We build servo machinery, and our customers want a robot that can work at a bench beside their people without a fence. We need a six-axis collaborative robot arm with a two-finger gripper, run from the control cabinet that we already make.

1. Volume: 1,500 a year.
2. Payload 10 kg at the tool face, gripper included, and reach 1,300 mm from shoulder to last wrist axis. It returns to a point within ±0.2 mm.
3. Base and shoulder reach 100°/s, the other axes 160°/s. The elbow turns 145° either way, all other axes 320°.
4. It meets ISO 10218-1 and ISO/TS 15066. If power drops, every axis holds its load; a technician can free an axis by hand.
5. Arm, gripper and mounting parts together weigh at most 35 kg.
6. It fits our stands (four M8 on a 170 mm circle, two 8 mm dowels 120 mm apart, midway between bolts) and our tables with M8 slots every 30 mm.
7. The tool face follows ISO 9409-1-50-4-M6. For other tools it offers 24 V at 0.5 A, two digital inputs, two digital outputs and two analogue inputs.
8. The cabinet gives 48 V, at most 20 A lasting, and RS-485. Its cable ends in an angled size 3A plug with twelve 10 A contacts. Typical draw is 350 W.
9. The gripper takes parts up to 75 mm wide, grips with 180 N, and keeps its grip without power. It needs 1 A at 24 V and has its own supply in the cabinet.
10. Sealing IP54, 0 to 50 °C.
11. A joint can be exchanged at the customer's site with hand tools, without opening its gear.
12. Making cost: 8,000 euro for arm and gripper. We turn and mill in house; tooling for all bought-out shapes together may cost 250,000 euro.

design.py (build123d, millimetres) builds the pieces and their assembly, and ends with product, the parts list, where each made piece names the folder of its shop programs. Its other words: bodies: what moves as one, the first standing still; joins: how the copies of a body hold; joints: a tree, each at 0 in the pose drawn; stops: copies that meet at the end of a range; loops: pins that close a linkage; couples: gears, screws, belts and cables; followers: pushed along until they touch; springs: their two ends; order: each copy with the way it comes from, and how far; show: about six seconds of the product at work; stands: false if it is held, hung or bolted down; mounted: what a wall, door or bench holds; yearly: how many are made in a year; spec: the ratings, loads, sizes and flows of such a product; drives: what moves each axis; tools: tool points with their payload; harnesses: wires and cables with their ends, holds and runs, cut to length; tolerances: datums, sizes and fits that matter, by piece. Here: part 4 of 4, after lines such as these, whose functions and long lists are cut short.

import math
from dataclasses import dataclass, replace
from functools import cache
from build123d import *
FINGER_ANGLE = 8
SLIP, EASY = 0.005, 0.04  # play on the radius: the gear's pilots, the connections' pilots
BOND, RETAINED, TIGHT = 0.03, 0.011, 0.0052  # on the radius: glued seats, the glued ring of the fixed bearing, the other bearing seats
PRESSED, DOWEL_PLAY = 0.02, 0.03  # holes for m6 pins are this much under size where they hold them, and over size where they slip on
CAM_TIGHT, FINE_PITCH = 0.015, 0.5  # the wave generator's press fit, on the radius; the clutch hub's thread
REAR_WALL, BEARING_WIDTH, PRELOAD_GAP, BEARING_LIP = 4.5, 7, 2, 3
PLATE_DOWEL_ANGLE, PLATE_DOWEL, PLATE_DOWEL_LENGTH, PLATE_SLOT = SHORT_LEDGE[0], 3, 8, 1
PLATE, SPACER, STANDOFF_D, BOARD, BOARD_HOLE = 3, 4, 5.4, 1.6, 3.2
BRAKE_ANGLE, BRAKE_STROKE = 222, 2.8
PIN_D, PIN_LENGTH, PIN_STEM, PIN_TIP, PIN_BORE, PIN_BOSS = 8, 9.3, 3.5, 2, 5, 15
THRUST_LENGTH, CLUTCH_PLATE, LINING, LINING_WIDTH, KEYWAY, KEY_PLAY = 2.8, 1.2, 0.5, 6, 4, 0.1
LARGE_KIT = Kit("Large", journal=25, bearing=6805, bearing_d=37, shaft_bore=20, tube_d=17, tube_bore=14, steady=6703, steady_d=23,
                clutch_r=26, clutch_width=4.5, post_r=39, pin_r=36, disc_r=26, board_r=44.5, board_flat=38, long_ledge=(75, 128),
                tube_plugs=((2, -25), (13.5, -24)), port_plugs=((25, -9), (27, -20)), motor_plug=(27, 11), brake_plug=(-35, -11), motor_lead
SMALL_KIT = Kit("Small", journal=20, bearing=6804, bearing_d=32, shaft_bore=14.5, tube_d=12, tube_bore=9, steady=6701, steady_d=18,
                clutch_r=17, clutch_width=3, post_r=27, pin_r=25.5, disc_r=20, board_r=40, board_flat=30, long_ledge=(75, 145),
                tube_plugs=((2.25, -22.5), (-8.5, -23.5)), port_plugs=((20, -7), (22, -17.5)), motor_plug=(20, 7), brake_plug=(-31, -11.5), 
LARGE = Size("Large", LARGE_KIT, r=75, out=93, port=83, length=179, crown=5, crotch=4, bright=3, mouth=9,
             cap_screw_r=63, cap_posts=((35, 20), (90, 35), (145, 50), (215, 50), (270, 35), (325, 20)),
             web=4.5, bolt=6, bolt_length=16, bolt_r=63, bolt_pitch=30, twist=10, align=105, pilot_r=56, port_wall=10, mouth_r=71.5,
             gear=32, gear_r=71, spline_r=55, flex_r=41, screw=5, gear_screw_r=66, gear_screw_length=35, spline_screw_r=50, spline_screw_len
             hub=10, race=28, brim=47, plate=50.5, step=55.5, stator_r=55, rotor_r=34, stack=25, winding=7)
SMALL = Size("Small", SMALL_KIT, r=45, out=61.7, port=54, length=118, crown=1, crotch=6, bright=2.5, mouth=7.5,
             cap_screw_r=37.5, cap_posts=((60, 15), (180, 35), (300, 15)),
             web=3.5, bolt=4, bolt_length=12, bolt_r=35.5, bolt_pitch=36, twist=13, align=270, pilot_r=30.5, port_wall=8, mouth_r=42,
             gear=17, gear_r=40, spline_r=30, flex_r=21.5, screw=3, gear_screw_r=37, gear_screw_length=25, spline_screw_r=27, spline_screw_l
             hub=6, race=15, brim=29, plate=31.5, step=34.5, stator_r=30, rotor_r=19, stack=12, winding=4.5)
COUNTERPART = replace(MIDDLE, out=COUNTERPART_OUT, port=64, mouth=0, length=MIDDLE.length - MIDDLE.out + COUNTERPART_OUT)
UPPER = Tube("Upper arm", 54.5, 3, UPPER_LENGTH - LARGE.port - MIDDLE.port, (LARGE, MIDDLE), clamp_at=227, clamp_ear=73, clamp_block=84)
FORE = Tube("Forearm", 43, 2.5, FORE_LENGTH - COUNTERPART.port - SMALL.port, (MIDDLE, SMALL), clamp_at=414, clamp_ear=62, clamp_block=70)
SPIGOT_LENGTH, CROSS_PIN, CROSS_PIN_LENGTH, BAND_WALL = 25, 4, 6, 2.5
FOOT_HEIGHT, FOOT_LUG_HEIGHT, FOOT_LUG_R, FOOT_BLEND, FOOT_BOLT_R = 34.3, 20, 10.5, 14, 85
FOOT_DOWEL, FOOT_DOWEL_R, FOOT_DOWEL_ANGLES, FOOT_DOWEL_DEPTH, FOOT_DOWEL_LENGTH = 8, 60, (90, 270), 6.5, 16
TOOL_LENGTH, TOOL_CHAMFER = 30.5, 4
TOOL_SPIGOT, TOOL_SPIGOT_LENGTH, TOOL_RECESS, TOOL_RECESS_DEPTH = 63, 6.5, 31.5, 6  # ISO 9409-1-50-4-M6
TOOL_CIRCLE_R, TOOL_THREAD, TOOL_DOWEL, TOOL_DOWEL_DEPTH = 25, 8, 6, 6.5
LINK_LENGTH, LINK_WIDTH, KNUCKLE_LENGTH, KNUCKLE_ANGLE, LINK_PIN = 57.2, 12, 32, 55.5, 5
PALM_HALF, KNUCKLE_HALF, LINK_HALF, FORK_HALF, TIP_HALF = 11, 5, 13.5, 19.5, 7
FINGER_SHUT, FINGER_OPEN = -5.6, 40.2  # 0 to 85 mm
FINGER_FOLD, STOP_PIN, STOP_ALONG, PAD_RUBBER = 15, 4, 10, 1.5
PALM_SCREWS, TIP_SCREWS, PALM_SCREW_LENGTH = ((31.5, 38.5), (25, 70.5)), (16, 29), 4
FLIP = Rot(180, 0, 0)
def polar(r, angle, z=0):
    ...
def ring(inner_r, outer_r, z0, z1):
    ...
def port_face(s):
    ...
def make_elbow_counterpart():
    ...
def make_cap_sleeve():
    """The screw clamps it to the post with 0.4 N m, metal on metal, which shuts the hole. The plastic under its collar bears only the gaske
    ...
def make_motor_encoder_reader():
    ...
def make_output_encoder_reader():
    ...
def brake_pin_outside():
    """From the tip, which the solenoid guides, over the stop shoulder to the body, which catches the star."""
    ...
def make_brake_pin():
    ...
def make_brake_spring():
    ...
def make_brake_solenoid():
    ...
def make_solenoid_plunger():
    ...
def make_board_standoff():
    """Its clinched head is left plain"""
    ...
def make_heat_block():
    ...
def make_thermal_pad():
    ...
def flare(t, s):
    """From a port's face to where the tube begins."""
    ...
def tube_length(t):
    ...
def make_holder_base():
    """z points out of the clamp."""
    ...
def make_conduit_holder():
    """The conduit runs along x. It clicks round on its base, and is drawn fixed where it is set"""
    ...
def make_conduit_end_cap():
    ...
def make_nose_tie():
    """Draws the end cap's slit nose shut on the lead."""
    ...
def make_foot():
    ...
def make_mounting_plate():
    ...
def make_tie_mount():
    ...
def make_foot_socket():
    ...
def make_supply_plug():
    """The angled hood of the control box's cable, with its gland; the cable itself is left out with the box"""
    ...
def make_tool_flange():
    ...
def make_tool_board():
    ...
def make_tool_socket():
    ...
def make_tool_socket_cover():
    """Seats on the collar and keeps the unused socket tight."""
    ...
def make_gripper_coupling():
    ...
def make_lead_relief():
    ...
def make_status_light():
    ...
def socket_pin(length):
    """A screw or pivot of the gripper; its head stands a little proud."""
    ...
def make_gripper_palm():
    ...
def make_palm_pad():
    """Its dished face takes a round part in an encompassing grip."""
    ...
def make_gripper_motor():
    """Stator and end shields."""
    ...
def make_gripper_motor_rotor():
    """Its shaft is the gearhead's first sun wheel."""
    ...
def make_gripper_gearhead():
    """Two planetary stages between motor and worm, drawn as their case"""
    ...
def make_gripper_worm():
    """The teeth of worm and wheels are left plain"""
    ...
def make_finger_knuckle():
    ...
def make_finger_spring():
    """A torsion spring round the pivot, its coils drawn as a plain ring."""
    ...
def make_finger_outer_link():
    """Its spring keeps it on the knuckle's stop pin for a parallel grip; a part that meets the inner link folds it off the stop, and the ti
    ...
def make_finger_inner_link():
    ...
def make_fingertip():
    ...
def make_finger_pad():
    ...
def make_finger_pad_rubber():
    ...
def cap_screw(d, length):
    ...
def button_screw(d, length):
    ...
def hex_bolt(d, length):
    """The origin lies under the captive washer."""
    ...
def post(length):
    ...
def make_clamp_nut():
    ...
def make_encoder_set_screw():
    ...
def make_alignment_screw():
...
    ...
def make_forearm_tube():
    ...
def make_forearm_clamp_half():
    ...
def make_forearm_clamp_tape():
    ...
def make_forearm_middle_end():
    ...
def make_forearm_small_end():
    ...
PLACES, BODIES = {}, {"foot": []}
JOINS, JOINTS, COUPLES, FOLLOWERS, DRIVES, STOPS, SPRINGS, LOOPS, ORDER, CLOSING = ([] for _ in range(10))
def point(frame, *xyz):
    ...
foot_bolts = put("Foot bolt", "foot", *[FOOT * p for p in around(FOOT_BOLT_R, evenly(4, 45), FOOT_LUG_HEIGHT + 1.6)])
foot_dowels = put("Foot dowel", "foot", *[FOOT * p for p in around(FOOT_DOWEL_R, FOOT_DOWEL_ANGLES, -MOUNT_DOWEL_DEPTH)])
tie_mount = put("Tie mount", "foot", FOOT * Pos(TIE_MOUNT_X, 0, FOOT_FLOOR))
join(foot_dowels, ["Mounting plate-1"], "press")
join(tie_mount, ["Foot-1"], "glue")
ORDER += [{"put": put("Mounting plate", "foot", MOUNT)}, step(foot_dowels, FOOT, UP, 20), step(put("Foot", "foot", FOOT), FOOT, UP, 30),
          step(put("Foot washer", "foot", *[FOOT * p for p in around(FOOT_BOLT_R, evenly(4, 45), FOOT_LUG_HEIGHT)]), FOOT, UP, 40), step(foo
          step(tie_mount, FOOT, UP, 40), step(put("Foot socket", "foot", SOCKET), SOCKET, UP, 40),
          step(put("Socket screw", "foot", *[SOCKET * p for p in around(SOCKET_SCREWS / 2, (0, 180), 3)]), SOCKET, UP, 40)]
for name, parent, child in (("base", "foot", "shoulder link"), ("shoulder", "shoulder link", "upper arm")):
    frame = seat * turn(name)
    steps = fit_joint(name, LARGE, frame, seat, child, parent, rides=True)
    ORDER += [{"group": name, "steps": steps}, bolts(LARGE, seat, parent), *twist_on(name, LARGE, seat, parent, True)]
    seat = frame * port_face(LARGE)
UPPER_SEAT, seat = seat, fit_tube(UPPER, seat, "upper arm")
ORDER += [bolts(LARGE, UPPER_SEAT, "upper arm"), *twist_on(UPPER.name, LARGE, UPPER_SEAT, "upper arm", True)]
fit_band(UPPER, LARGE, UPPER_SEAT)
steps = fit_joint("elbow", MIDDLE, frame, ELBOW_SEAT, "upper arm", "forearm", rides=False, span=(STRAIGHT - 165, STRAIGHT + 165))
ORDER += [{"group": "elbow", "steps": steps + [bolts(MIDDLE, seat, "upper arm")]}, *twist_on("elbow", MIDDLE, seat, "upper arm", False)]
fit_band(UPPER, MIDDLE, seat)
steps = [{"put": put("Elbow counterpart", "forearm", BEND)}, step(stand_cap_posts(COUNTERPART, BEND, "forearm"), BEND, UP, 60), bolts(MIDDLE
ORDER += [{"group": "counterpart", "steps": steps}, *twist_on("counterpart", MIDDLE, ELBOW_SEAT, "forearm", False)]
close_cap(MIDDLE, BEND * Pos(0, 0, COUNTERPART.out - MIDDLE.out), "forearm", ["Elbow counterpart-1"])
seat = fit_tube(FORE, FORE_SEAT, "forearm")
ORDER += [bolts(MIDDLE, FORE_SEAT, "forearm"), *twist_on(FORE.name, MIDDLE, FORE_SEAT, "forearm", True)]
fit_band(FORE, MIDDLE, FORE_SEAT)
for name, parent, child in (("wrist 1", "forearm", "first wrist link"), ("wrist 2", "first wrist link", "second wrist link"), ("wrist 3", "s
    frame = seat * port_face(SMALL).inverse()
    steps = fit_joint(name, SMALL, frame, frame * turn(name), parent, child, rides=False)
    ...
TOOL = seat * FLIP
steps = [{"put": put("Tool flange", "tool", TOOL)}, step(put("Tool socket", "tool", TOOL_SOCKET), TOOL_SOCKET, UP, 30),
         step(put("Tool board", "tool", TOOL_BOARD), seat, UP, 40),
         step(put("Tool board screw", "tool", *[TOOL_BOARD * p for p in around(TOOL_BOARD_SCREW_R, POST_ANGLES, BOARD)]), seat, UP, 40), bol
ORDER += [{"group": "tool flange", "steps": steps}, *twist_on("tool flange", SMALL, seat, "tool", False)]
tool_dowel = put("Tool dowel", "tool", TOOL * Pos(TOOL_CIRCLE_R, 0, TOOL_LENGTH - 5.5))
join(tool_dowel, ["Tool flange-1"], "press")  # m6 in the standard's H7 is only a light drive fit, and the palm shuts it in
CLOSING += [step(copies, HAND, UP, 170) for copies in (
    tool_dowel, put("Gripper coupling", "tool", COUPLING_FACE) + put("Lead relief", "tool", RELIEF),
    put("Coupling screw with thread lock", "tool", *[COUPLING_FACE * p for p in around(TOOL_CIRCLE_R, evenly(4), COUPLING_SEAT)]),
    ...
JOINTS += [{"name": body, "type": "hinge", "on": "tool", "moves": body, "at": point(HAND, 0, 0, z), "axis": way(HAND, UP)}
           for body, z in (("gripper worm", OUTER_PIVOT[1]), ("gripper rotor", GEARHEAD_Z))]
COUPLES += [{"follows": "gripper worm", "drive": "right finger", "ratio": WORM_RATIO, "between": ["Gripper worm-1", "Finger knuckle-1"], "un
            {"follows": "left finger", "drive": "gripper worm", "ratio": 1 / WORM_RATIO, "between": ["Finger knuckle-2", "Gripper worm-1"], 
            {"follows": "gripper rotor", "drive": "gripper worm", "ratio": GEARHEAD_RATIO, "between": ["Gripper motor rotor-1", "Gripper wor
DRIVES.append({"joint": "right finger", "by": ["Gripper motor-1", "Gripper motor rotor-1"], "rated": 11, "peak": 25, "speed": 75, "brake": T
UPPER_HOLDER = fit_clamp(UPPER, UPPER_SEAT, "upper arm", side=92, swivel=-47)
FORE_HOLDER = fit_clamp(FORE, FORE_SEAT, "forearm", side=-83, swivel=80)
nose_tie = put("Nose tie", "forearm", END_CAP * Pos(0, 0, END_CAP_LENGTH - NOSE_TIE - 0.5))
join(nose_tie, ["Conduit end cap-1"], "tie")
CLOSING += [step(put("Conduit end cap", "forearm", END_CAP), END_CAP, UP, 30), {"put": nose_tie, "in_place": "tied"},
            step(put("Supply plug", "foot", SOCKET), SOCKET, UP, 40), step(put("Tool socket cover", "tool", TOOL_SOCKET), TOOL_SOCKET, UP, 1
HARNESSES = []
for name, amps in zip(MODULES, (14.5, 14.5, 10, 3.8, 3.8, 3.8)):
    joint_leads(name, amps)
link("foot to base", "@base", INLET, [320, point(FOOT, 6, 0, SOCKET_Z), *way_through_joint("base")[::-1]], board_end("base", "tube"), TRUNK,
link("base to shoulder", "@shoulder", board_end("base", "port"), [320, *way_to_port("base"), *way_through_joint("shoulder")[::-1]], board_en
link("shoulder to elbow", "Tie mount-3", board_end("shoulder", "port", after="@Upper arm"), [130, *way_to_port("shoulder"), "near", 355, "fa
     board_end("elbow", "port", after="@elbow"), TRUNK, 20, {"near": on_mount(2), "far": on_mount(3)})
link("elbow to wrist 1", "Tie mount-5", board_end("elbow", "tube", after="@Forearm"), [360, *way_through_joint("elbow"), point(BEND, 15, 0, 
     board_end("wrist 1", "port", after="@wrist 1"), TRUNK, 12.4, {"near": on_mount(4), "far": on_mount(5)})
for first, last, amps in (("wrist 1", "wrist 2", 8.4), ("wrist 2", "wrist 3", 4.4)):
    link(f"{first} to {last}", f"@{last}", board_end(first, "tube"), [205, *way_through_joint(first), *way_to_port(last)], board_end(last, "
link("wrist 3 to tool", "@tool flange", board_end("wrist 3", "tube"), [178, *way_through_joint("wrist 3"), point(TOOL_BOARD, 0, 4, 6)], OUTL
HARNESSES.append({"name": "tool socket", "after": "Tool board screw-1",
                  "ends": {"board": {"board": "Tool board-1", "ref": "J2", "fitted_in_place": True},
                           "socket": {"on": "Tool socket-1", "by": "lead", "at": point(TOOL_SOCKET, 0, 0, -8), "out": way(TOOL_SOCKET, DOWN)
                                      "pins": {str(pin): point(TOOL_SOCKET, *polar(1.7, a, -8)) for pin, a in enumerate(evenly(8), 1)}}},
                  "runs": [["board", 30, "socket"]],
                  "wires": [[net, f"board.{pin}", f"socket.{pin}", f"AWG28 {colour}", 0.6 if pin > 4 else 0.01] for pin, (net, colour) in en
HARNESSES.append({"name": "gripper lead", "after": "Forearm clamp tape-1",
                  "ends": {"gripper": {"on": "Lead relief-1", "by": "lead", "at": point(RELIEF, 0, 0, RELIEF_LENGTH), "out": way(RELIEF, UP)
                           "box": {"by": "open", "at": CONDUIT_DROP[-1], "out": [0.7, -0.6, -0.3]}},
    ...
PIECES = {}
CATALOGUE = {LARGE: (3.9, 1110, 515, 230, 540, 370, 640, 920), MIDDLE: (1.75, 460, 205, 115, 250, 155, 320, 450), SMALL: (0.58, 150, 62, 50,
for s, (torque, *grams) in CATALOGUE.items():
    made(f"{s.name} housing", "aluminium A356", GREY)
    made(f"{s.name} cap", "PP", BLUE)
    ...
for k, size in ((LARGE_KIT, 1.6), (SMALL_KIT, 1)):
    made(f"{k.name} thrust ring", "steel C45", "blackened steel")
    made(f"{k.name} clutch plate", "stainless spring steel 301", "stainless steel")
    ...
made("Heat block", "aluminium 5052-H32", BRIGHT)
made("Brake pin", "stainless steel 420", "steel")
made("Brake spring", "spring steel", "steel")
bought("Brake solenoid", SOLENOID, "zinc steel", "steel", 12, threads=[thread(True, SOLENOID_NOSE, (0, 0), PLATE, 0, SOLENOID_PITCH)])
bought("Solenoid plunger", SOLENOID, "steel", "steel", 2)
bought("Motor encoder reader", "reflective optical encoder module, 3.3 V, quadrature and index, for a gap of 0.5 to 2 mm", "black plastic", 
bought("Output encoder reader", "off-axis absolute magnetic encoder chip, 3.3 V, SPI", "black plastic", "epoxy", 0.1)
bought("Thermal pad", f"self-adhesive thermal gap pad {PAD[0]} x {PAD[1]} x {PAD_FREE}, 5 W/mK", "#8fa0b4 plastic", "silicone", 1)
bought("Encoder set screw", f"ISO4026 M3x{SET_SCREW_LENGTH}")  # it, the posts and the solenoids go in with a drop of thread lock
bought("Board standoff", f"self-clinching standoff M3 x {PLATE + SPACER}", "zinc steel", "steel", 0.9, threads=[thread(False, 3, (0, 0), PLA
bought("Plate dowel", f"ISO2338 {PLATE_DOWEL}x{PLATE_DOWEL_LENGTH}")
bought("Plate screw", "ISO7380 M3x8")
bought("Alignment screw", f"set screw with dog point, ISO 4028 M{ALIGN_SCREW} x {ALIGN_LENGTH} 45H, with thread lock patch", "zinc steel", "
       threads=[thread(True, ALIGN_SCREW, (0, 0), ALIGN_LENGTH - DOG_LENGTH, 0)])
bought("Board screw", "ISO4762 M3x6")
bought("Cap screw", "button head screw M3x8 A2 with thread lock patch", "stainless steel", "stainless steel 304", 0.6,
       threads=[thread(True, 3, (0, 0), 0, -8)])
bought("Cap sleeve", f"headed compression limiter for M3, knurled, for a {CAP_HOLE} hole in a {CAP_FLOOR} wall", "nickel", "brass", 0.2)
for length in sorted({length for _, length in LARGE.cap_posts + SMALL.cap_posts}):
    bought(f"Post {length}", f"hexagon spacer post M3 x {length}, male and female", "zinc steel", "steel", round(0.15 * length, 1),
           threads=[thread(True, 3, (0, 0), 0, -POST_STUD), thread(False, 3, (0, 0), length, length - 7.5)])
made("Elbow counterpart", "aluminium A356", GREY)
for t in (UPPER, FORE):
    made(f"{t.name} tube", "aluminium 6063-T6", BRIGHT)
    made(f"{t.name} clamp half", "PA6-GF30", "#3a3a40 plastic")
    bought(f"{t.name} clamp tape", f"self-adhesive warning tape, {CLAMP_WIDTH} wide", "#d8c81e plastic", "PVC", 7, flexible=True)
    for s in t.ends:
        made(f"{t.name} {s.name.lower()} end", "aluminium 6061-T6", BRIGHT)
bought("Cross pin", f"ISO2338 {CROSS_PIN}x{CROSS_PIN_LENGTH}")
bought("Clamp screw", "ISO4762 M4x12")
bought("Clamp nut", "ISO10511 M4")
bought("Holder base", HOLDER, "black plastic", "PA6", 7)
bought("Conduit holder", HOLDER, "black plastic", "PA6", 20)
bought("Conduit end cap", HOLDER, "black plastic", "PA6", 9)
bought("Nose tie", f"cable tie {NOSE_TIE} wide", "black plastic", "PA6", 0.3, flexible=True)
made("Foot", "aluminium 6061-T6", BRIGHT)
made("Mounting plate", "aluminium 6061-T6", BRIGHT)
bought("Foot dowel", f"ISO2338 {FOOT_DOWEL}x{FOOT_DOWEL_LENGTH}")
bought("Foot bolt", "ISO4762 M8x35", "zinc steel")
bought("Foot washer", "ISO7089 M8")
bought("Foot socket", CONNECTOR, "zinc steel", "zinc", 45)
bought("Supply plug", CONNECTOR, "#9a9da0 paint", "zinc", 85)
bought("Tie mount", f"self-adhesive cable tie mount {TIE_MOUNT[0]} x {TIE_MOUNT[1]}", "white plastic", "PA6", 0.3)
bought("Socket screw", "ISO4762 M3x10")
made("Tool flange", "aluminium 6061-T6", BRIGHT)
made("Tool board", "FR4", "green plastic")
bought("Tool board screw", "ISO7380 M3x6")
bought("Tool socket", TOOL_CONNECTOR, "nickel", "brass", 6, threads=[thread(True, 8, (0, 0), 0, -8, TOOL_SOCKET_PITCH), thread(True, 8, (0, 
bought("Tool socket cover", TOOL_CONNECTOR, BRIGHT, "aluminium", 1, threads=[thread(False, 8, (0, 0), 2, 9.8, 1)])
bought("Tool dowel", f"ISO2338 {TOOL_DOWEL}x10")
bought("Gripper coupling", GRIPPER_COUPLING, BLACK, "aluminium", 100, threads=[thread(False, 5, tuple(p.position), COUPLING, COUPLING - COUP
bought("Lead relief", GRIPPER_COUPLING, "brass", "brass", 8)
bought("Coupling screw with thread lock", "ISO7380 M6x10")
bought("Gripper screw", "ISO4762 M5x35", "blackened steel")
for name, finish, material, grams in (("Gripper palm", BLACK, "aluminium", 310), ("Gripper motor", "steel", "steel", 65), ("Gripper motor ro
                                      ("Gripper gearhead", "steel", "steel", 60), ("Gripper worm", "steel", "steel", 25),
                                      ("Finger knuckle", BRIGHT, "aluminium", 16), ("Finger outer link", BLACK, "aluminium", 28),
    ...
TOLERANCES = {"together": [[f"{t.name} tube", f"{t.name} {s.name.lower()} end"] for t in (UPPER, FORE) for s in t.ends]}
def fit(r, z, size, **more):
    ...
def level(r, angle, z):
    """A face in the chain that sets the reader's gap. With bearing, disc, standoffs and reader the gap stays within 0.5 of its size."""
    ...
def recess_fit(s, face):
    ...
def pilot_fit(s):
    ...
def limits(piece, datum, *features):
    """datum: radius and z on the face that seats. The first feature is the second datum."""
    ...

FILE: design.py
for s in CATALOGUE:
    k = s.kit
    limits(f"{s.name} housing", (s.stator_r + 2, s.step), fit(s.gear_r, s.plate, "H6"), fit(k.bearing_d / 2 + RETAINED, s.rear + 3, "JS6", position=0.02, ra=0.8),
           fit(s.stator_r + BOND, s.stack_start, "H8"), recess_fit(s, port_face(s)), {"at": list(polar(k.pin_r + PIN_D / 2, BRAKE_ANGLE, s.deck - 3)), "size": "H9"},
           {"at": [1 - s.r, 0, s.mouth], "place": 0.1}, level(k.bearing_d / 2 - 1, 180, s.rear + BEARING_WIDTH), level(k.ledge_r, sum(k.long_ledge) / 2, s.cooler_z))
    limits(f"{s.name} bearing plate", (s.stator_r, s.step), fit(s.gear_r, s.plate + 1, "js6"), fit(k.bearing_d / 2 + TIGHT, s.step - 3, "JS6", position=0.025, ra=0.8))
    limits(f"{s.name} output flange", (s.r - 2, 0), pilot_fit(s), fit(s.flex_r + 1 - SLIP, s.hub + 0.5, "h7"), fit(k.seal_d / 2, s.seal_z + 2, "H8"), fit(k.tube_d / 2 + 0.5, 2, "H8"))
    limits(f"{s.name} motor shaft", (k.journal / 2 + 1, s.step), *[fit(k.journal / 2 + TIGHT, z, "js5", ra=0.8) for z in (s.step - 3, s.rear + 3)],
           fit(k.tail / 2 + CAM_TIGHT, s.race - 2, "js5", position=0.01), fit(k.nose / 2, s.hub + 1, "h9", ra=0.4), fit(k.seat / 2 - BOND, s.stack_end - 3, "h8"),
           fit(k.tail / 2 - EASY, s.star_z, "h8"), fit(k.nose / 2 - RETAINED, s.disc_z + 1, "js6", position=0.01),
           level(k.journal / 2 + 1, 180, s.rear), level(k.nose / 2 + 0.4, 180, s.disc_z))
    limits(f"{s.name} wire tube", (k.tube_d / 2 + 1, 0), fit(k.tube_d / 2 + 0.5 - BOND, 2, "h8"), fit(k.tube_d / 2 + TIGHT, s.cooler_z + 2, "js6"), fit(k.tube_d / 2 - BOND, s.tube_end - 3, "h8"))
for k in (LARGE_KIT, SMALL_KIT):
    limits(f"{k.name} cooling plate", (k.steady_d / 2 + 2, 0), fit(k.steady_d / 2 + TIGHT, PLATE / 2, "H7"))
    limits(f"{k.name} thrust ring", (k.tail / 2 + 1, 0), fit(k.tail / 2, THRUST_LENGTH / 2, "H9"))
for t in (UPPER, FORE):
    limits(f"{t.name} tube", (t.r - 1, 0), *[fit(t.seat_r, z, "H9") for z in (3, tube_length(t) - 3)])
    for s in t.ends:
        limits(f"{t.name} {s.name.lower()} end", (s.pilot_r + 1, 0), pilot_fit(s), fit(t.seat_r - 2 * BOND, flare(t, s) + 3, "h9"))
limits("Brake pin", (PIN_D / 2 - 1, 0), fit(brake_pin_outside()[-1][0], PIN_LENGTH / 2, "h9", ra=0.8))
limits("Elbow counterpart", (COUNTERPART.r - 2, 0), recess_fit(COUNTERPART, FLIP), recess_fit(COUNTERPART, port_face(COUNTERPART)))
limits("Foot", (LARGE.r - 2, FOOT_HEIGHT), recess_fit(LARGE, Pos(0, 0, FOOT_HEIGHT)),
       {"at": list(polar(FOOT_DOWEL_R + (FOOT_DOWEL + DOWEL_PLAY) / 2, FOOT_DOWEL_ANGLES[0], 3)), "size": "H7"})
limits("Tool flange", (TOOL_CIRCLE_R, TOOL_LENGTH), fit(TOOL_RECESS / 2, TOOL_LENGTH - 3, "H7"), fit(TOOL_SPIGOT / 2, TOOL_LENGTH - 3, "h8"),  # ISO 9409-1
       {"at": [TOOL_CIRCLE_R + TOOL_DOWEL / 2, 0, TOOL_LENGTH - 3], "size": "H7"}, recess_fit(SMALL, FLIP))


def copies(name, shape):
    return [place * shape for place in PLACES[name]]


if __name__ == "__main__":
    assembly = Compound(children=[
        *copies("Foot bolt", cap_screw(8, 35)),  # Foot bolt
        *copies("Foot dowel", dowel(FOOT_DOWEL, FOOT_DOWEL_LENGTH)),  # Foot dowel
        *copies("Tie mount", make_tie_mount()),  # Tie mount
        *copies("Mounting plate", make_mounting_plate()),  # Mounting plate
        *copies("Foot", make_foot()),  # Foot
        *copies("Foot washer", ring(4.2, 8, 0, 1.6)),  # Foot washer
        *copies("Foot socket", make_foot_socket()),  # Foot socket
        *copies("Socket screw", cap_screw(3, 10)),  # Socket screw
        *copies("Large housing", make_large_housing()),  # Large housing
        *copies("Large motor stator", make_large_motor_stator()),  # Large motor stator
        *copies("Large motor shaft", make_large_motor_shaft()),  # Large motor shaft
        *copies("Large motor rotor", make_large_motor_rotor()),  # Large motor rotor
        *copies("Large shaft bearing inner ring", make_large_shaft_bearing_inner_ring()),  # Large shaft bearing inner ring
        *copies("Large shaft bearing outer ring", make_large_shaft_bearing_outer_ring()),  # Large shaft bearing outer ring
        *copies("Large preload wave washer", make_large_preload_wave_washer()),  # Large preload wave washer
        *copies("Large bearing plate", make_large_bearing_plate()),  # Large bearing plate
        *copies("Large flexspline", make_large_flexspline()),  # Large flexspline
        *copies("Large main bearing inner ring", make_large_main_bearing_inner_ring()),  # Large main bearing inner ring
        *copies("Large main bearing outer ring", make_large_main_bearing_outer_ring()),  # Large main bearing outer ring
        *copies("Gear screw M5x35", cap_screw(5, 35)),  # Gear screw M5x35
        *copies("Large wave generator", make_large_wave_generator()),  # Large wave generator
        *copies("Large circular spline", make_large_circular_spline()),  # Large circular spline
        *copies("Large slide ring", make_large_slide_ring()),  # Large slide ring
        *copies("Large output flange", make_large_output_flange()),  # Large output flange
        *copies("Large wire tube", make_large_wire_tube()),  # Large wire tube
        *copies("Gear screw M5x40", cap_screw(5, 40)),  # Gear screw M5x40
        *copies("Large flat ring", make_large_flat_ring()),  # Large flat ring
        *copies("Brake spring", make_brake_spring()),  # Brake spring
        *copies("Brake pin", make_brake_pin()),  # Brake pin
        *copies("Large thrust ring", make_large_thrust_ring()),  # Large thrust ring
        *copies("Large brake star", make_large_brake_star()),  # Large brake star
        *copies("Large brake wave spring", make_large_brake_wave_spring()),  # Large brake wave spring
        *copies("Large clutch hub", make_large_clutch_hub()),  # Large clutch hub
        *copies("Large clutch plate", make_large_clutch_plate()),  # Large clutch plate
        *copies("Large brake lining", make_large_brake_lining()),  # Large brake lining
        *copies("Large shaft seal", make_large_shaft_seal()),  # Large shaft seal
        *copies("Large wire bush", make_large_wire_bush()),  # Large wire bush
        *copies("Large motor encoder disc", make_large_motor_encoder_disc()),  # Large motor encoder disc
        *copies("Plate dowel", dowel(PLATE_DOWEL, PLATE_DOWEL_LENGTH)),  # Plate dowel
        *copies("Plate screw", button_screw(3, 8)),  # Plate screw
        *copies("Heat block", make_heat_block()),  # Heat block
        *copies("Large cooling plate", make_large_cooling_plate()),  # Large cooling plate
        *copies("Brake solenoid", make_brake_solenoid()),  # Brake solenoid
        *copies("Solenoid plunger", make_solenoid_plunger()),  # Solenoid plunger
        *copies("Large tube bearing inner ring", make_large_tube_bearing_inner_ring()),  # Large tube bearing inner ring
        *copies("Large tube bearing outer ring", make_large_tube_bearing_outer_ring()),  # Large tube bearing outer ring
        *copies("Thermal pad", make_thermal_pad()),  # Thermal pad
        *copies("Board standoff", make_board_standoff()),  # Board standoff
        *copies("Large drive board", make_large_drive_board()),  # Large drive board
        *copies("Motor encoder reader", make_motor_encoder_reader()),  # Motor encoder reader

        *copies("Output encoder reader", make_output_encoder_reader()),  # Output encoder reader
        *copies("Board screw", cap_screw(3, 6)),  # Board screw
        *copies("Large output encoder ring", make_large_output_encoder_ring()),  # Large output encoder ring
        *copies("Encoder set screw", make_encoder_set_screw()),  # Encoder set screw
        *copies("Post 20", post(20)),  # Post 20
        *copies("Post 35", post(35)),  # Post 35
        *copies("Post 50", post(50)),  # Post 50
        *copies("Large cap gasket", make_large_cap_gasket()),  # Large cap gasket
        *copies("Large cap", make_large_cap()),  # Large cap
        *copies("Cap sleeve", make_cap_sleeve()),  # Cap sleeve
        *copies("Cap screw", button_screw(3, 8)),  # Cap screw
        *copies("Joint bolt M6", hex_bolt(LARGE.bolt, LARGE.bolt_length)),  # Joint bolt M6
        *copies("Alignment screw", make_alignment_screw()),  # Alignment screw
        *copies("Upper arm tube", make_upper_arm_tube()),  # Upper arm tube
        *copies("Upper arm large end", make_upper_arm_large_end()),  # Upper arm large end
        *copies("Cross pin", dowel(CROSS_PIN, CROSS_PIN_LENGTH)),  # Cross pin
        *copies("Upper arm middle end", make_upper_arm_middle_end()),  # Upper arm middle end
        *copies("Large rubber band", make_large_rubber_band()),  # Large rubber band
        *copies("Middle housing", make_middle_housing()),  # Middle housing
        *copies("Middle motor stator", make_middle_motor_stator()),  # Middle motor stator
        *copies("Middle motor shaft", make_middle_motor_shaft()),  # Middle motor shaft
        *copies("Middle motor rotor", make_middle_motor_rotor()),  # Middle motor rotor
        *copies("Middle bearing plate", make_middle_bearing_plate()),  # Middle bearing plate
        *copies("Middle flexspline", make_middle_flexspline()),  # Middle flexspline
        *copies("Middle main bearing inner ring", make_middle_main_bearing_inner_ring()),  # Middle main bearing inner ring
        *copies("Middle main bearing outer ring", make_middle_main_bearing_outer_ring()),  # Middle main bearing outer ring
        *copies("Gear screw M4x30", cap_screw(4, 30)),  # Gear screw M4x30
        *copies("Gear screw M4x35", cap_screw(4, 35)),  # Gear screw M4x35
        *copies("Middle wave generator", make_middle_wave_generator()),  # Middle wave generator
        *copies("Middle circular spline", make_middle_circular_spline()),  # Middle circular spline
        *copies("Middle slide ring", make_middle_slide_ring()),  # Middle slide ring
        *copies("Middle output flange", make_middle_output_flange()),  # Middle output flange
        *copies("Middle wire tube", make_middle_wire_tube()),  # Middle wire tube
        *copies("Middle flat ring", make_middle_flat_ring()),  # Middle flat ring
        *copies("Middle brake wave spring", make_middle_brake_wave_spring()),  # Middle brake wave spring
        *copies("Post 15", post(15)),  # Post 15
        *copies("Middle cap gasket", make_middle_cap_gasket()),  # Middle cap gasket
        *copies("Middle cap", make_middle_cap()),  # Middle cap
        *copies("Joint bolt M4", hex_bolt(SMALL.bolt, SMALL.bolt_length)),  # Joint bolt M4
        *copies("Middle rubber band", make_middle_rubber_band()),  # Middle rubber band
        *copies("Elbow counterpart", make_elbow_counterpart()),  # Elbow counterpart
        *copies("Forearm tube", make_forearm_tube()),  # Forearm tube
        *copies("Forearm middle end", make_forearm_middle_end()),  # Forearm middle end
        *copies("Forearm small end", make_forearm_small_end()),  # Forearm small end
        *copies("Small housing", make_small_housing()),  # Small housing
        *copies("Small motor stator", make_small_motor_stator()),  # Small motor stator
        *copies("Small motor shaft", make_small_motor_shaft()),  # Small motor shaft
        *copies("Small motor rotor", make_small_motor_rotor()),  # Small motor rotor
        *copies("Small shaft bearing inner ring", make_small_shaft_bearing_inner_ring()),  # Small shaft bearing inner ring
        *copies("Small shaft bearing outer ring", make_small_shaft_bearing_outer_ring()),  # Small shaft bearing outer ring
        *copies("Small preload wave washer", make_small_preload_wave_washer()),  # Small preload wave washer
        *copies("Small bearing plate", make_small_bearing_plate()),  # Small bearing plate
        *copies("Small flexspline", make_small_flexspline()),  # Small flexspline
        *copies("Small main bearing inner ring", make_small_main_bearing_inner_ring()),  # Small main bearing inner ring
        *copies("Small main bearing outer ring", make_small_main_bearing_outer_ring()),  # Small main bearing outer ring
        *copies("Gear screw M3x25", cap_screw(3, 25)),  # Gear screw M3x25
        *copies("Small wave generator", make_small_wave_generator()),  # Small wave generator
        *copies("Small circular spline", make_small_circular_spline()),  # Small circular spline
        *copies("Small slide ring", make_small_slide_ring()),  # Small slide ring
        *copies("Small output flange", make_small_output_flange()),  # Small output flange
        *copies("Small wire tube", make_small_wire_tube()),  # Small wire tube
        *copies("Small flat ring", make_small_flat_ring()),  # Small flat ring
        *copies("Small thrust ring", make_small_thrust_ring()),  # Small thrust ring
        *copies("Small brake star", make_small_brake_star()),  # Small brake star
        *copies("Small brake wave spring", make_small_brake_wave_spring()),  # Small brake wave spring
        *copies("Small clutch hub", make_small_clutch_hub()),  # Small clutch hub
        *copies("Small clutch plate", make_small_clutch_plate()),  # Small clutch plate
        *copies("Small brake lining", make_small_brake_lining()),  # Small brake lining
        *copies("Small shaft seal", make_small_shaft_seal()),  # Small shaft seal
        *copies("Small wire bush", make_small_wire_bush()),  # Small wire bush
        *copies("Small motor encoder disc", make_small_motor_encoder_disc()),  # Small motor encoder disc
        *copies("Small cooling plate", make_small_cooling_plate()),  # Small cooling plate
        *copies("Small tube bearing inner ring", make_small_tube_bearing_inner_ring()),  # Small tube bearing inner ring
        *copies("Small tube bearing outer ring", make_small_tube_bearing_outer_ring()),  # Small tube bearing outer ring
        *copies("Small drive board", make_small_drive_board()),  # Small drive board
        *copies("Small output encoder ring", make_small_output_encoder_ring()),  # Small output encoder ring
        *copies("Small cap gasket", make_small_cap_gasket()),  # Small cap gasket
        *copies("Small cap", make_small_cap()),  # Small cap
        *copies("Small rubber band", make_small_rubber_band()),  # Small rubber band
        *copies("Tool flange", make_tool_flange()),  # Tool flange
        *copies("Tool socket", make_tool_socket()),  # Tool socket
        *copies("Tool board", make_tool_board()),  # Tool board
        *copies("Tool board screw", button_screw(3, 6)),  # Tool board screw
        *copies("Tool dowel", dowel(TOOL_DOWEL, 10)),  # Tool dowel
        *copies("Gripper coupling", make_gripper_coupling()),  # Gripper coupling
        *copies("Lead relief", make_lead_relief()),  # Lead relief
        *copies("Coupling screw with thread lock", button_screw(6, 10)),  # Coupling screw with thread lock
        *copies("Gripper palm", make_gripper_palm()),  # Gripper palm
        *copies("Palm pad", make_palm_pad()),  # Palm pad
        *copies("Gripper motor", make_gripper_motor()),  # Gripper motor
        *copies("Gripper motor rotor", make_gripper_motor_rotor()),  # Gripper motor rotor
        *copies("Gripper gearhead", make_gripper_gearhead()),  # Gripper gearhead
        *copies("Gripper worm", make_gripper_worm()),  # Gripper worm
        *copies("Finger knuckle", make_finger_knuckle()),  # Finger knuckle
        *copies("Finger outer link", make_finger_outer_link()),  # Finger outer link
        *copies("Finger pin", dowel(LINK_PIN, 2 * LINK_HALF + 1)),  # Finger pin
        *copies("Finger inner link", make_finger_inner_link()),  # Finger inner link
        *copies("Palm pin", socket_pin(FORK_HALF - KNUCKLE_HALF - 1)),  # Palm pin
        *copies("Fingertip", make_fingertip()),  # Fingertip
        *copies("Finger pad", make_finger_pad()),  # Finger pad
        *copies("Finger pad rubber", make_finger_pad_rubber()),  # Finger pad rubber
        *copies("Finger spring", make_finger_spring()),  # Finger spring
        *copies("Finger stop pin", dowel(STOP_PIN, 2 * LINK_HALF)),  # Finger stop pin
        *copies("Fingertip screw", socket_pin(PALM_SCREW_LENGTH)),  # Fingertip screw
        *copies("Palm screw", socket_pin(PALM_SCREW_LENGTH)),  # Palm screw
        *copies("Status light", make_status_light()),  # Status light
        *copies("Gripper screw", cap_screw(5, 35)),  # Gripper screw
        *copies("Upper arm clamp half", make_upper_arm_clamp_half()),  # Upper arm clamp half
        *copies("Holder base", make_holder_base()),  # Holder base
        *copies("Conduit holder", make_conduit_holder()),  # Conduit holder
        *copies("Upper arm clamp tape", make_upper_arm_clamp_tape()),  # Upper arm clamp tape
        *copies("Clamp nut", make_clamp_nut()),  # Clamp nut
        *copies("Clamp screw", cap_screw(4, 12)),  # Clamp screw
        *copies("Forearm clamp half", make_forearm_clamp_half()),  # Forearm clamp half
        *copies("Forearm clamp tape", make_forearm_clamp_tape()),  # Forearm clamp tape
        *copies("Conduit end cap", make_conduit_end_cap()),  # Conduit end cap
        *copies("Nose tie", make_nose_tie()),  # Nose tie
        *copies("Supply plug", make_supply_plug()),  # Supply plug
        *copies("Tool socket cover", make_tool_socket_cover()),  # Tool socket cover
    ])

OPEN, GRIP = FINGER_OPEN - FINGER_ANGLE, 4
product = {
    "name": "Six-axis collaborative robot arm, 10 kg, with two-finger gripper",
    "yearly": 1500,
    "pieces": PIECES,
    "bodies": BODIES,
    "joins": JOINS,
    "joints": JOINTS,
    "stops": STOPS,
    "loops": LOOPS,
    "couples": COUPLES,
    "followers": FOLLOWERS,
    "springs": SPRINGS,
    "drives": DRIVES,
    "harnesses": HARNESSES,
    "tolerances": TOLERANCES,
    "tools": [{"on": "Tool flange-1", "at": point(TOOL, 0, 0, TOOL_LENGTH), "payload_kg": 10}],
    "order": ORDER + CLOSING,
    "stands": False,
    "mounted": ["Mounting plate-1"],
    "show": [
        {"move": {"right finger": OPEN}, "seconds": 0.5},
        {"move": {"shoulder": 2, "elbow": 0.5, "wrist 1": 4.5}, "seconds": 0.5},
        {"move": {"right finger": GRIP}, "seconds": 0.5},
        {"move": {"base": -35, "shoulder": -14, "elbow": -18, "wrist 1": -30, "wrist 3": 60}, "seconds": 1.2},
        {"move": {"base": -75, "shoulder": 8, "elbow": -55, "wrist 1": -45, "wrist 2": -90, "wrist 3": 180}, "seconds": 1.4},
        {"move": {"right finger": OPEN}, "seconds": 0.5},
        {"move": {"base": 0, "shoulder": 0, "elbow": 0, "wrist 1": 0, "wrist 2": 0, "wrist 3": 0, "right finger": 0}, "seconds": 1.8},
    ],
    # 28.9 kg of arm, 0.85 of gripper, and an estimated 1 of mounting plate and 0.6 of clamps and conduit
    "spec": {"grams": 31350, "volts": 48, "watts": 350, "ip": 54, "celsius": [0, 50], "mates": [["Foot-1", "PCD 170"], ["Tool flange-1", "PCD 50"]]},
}
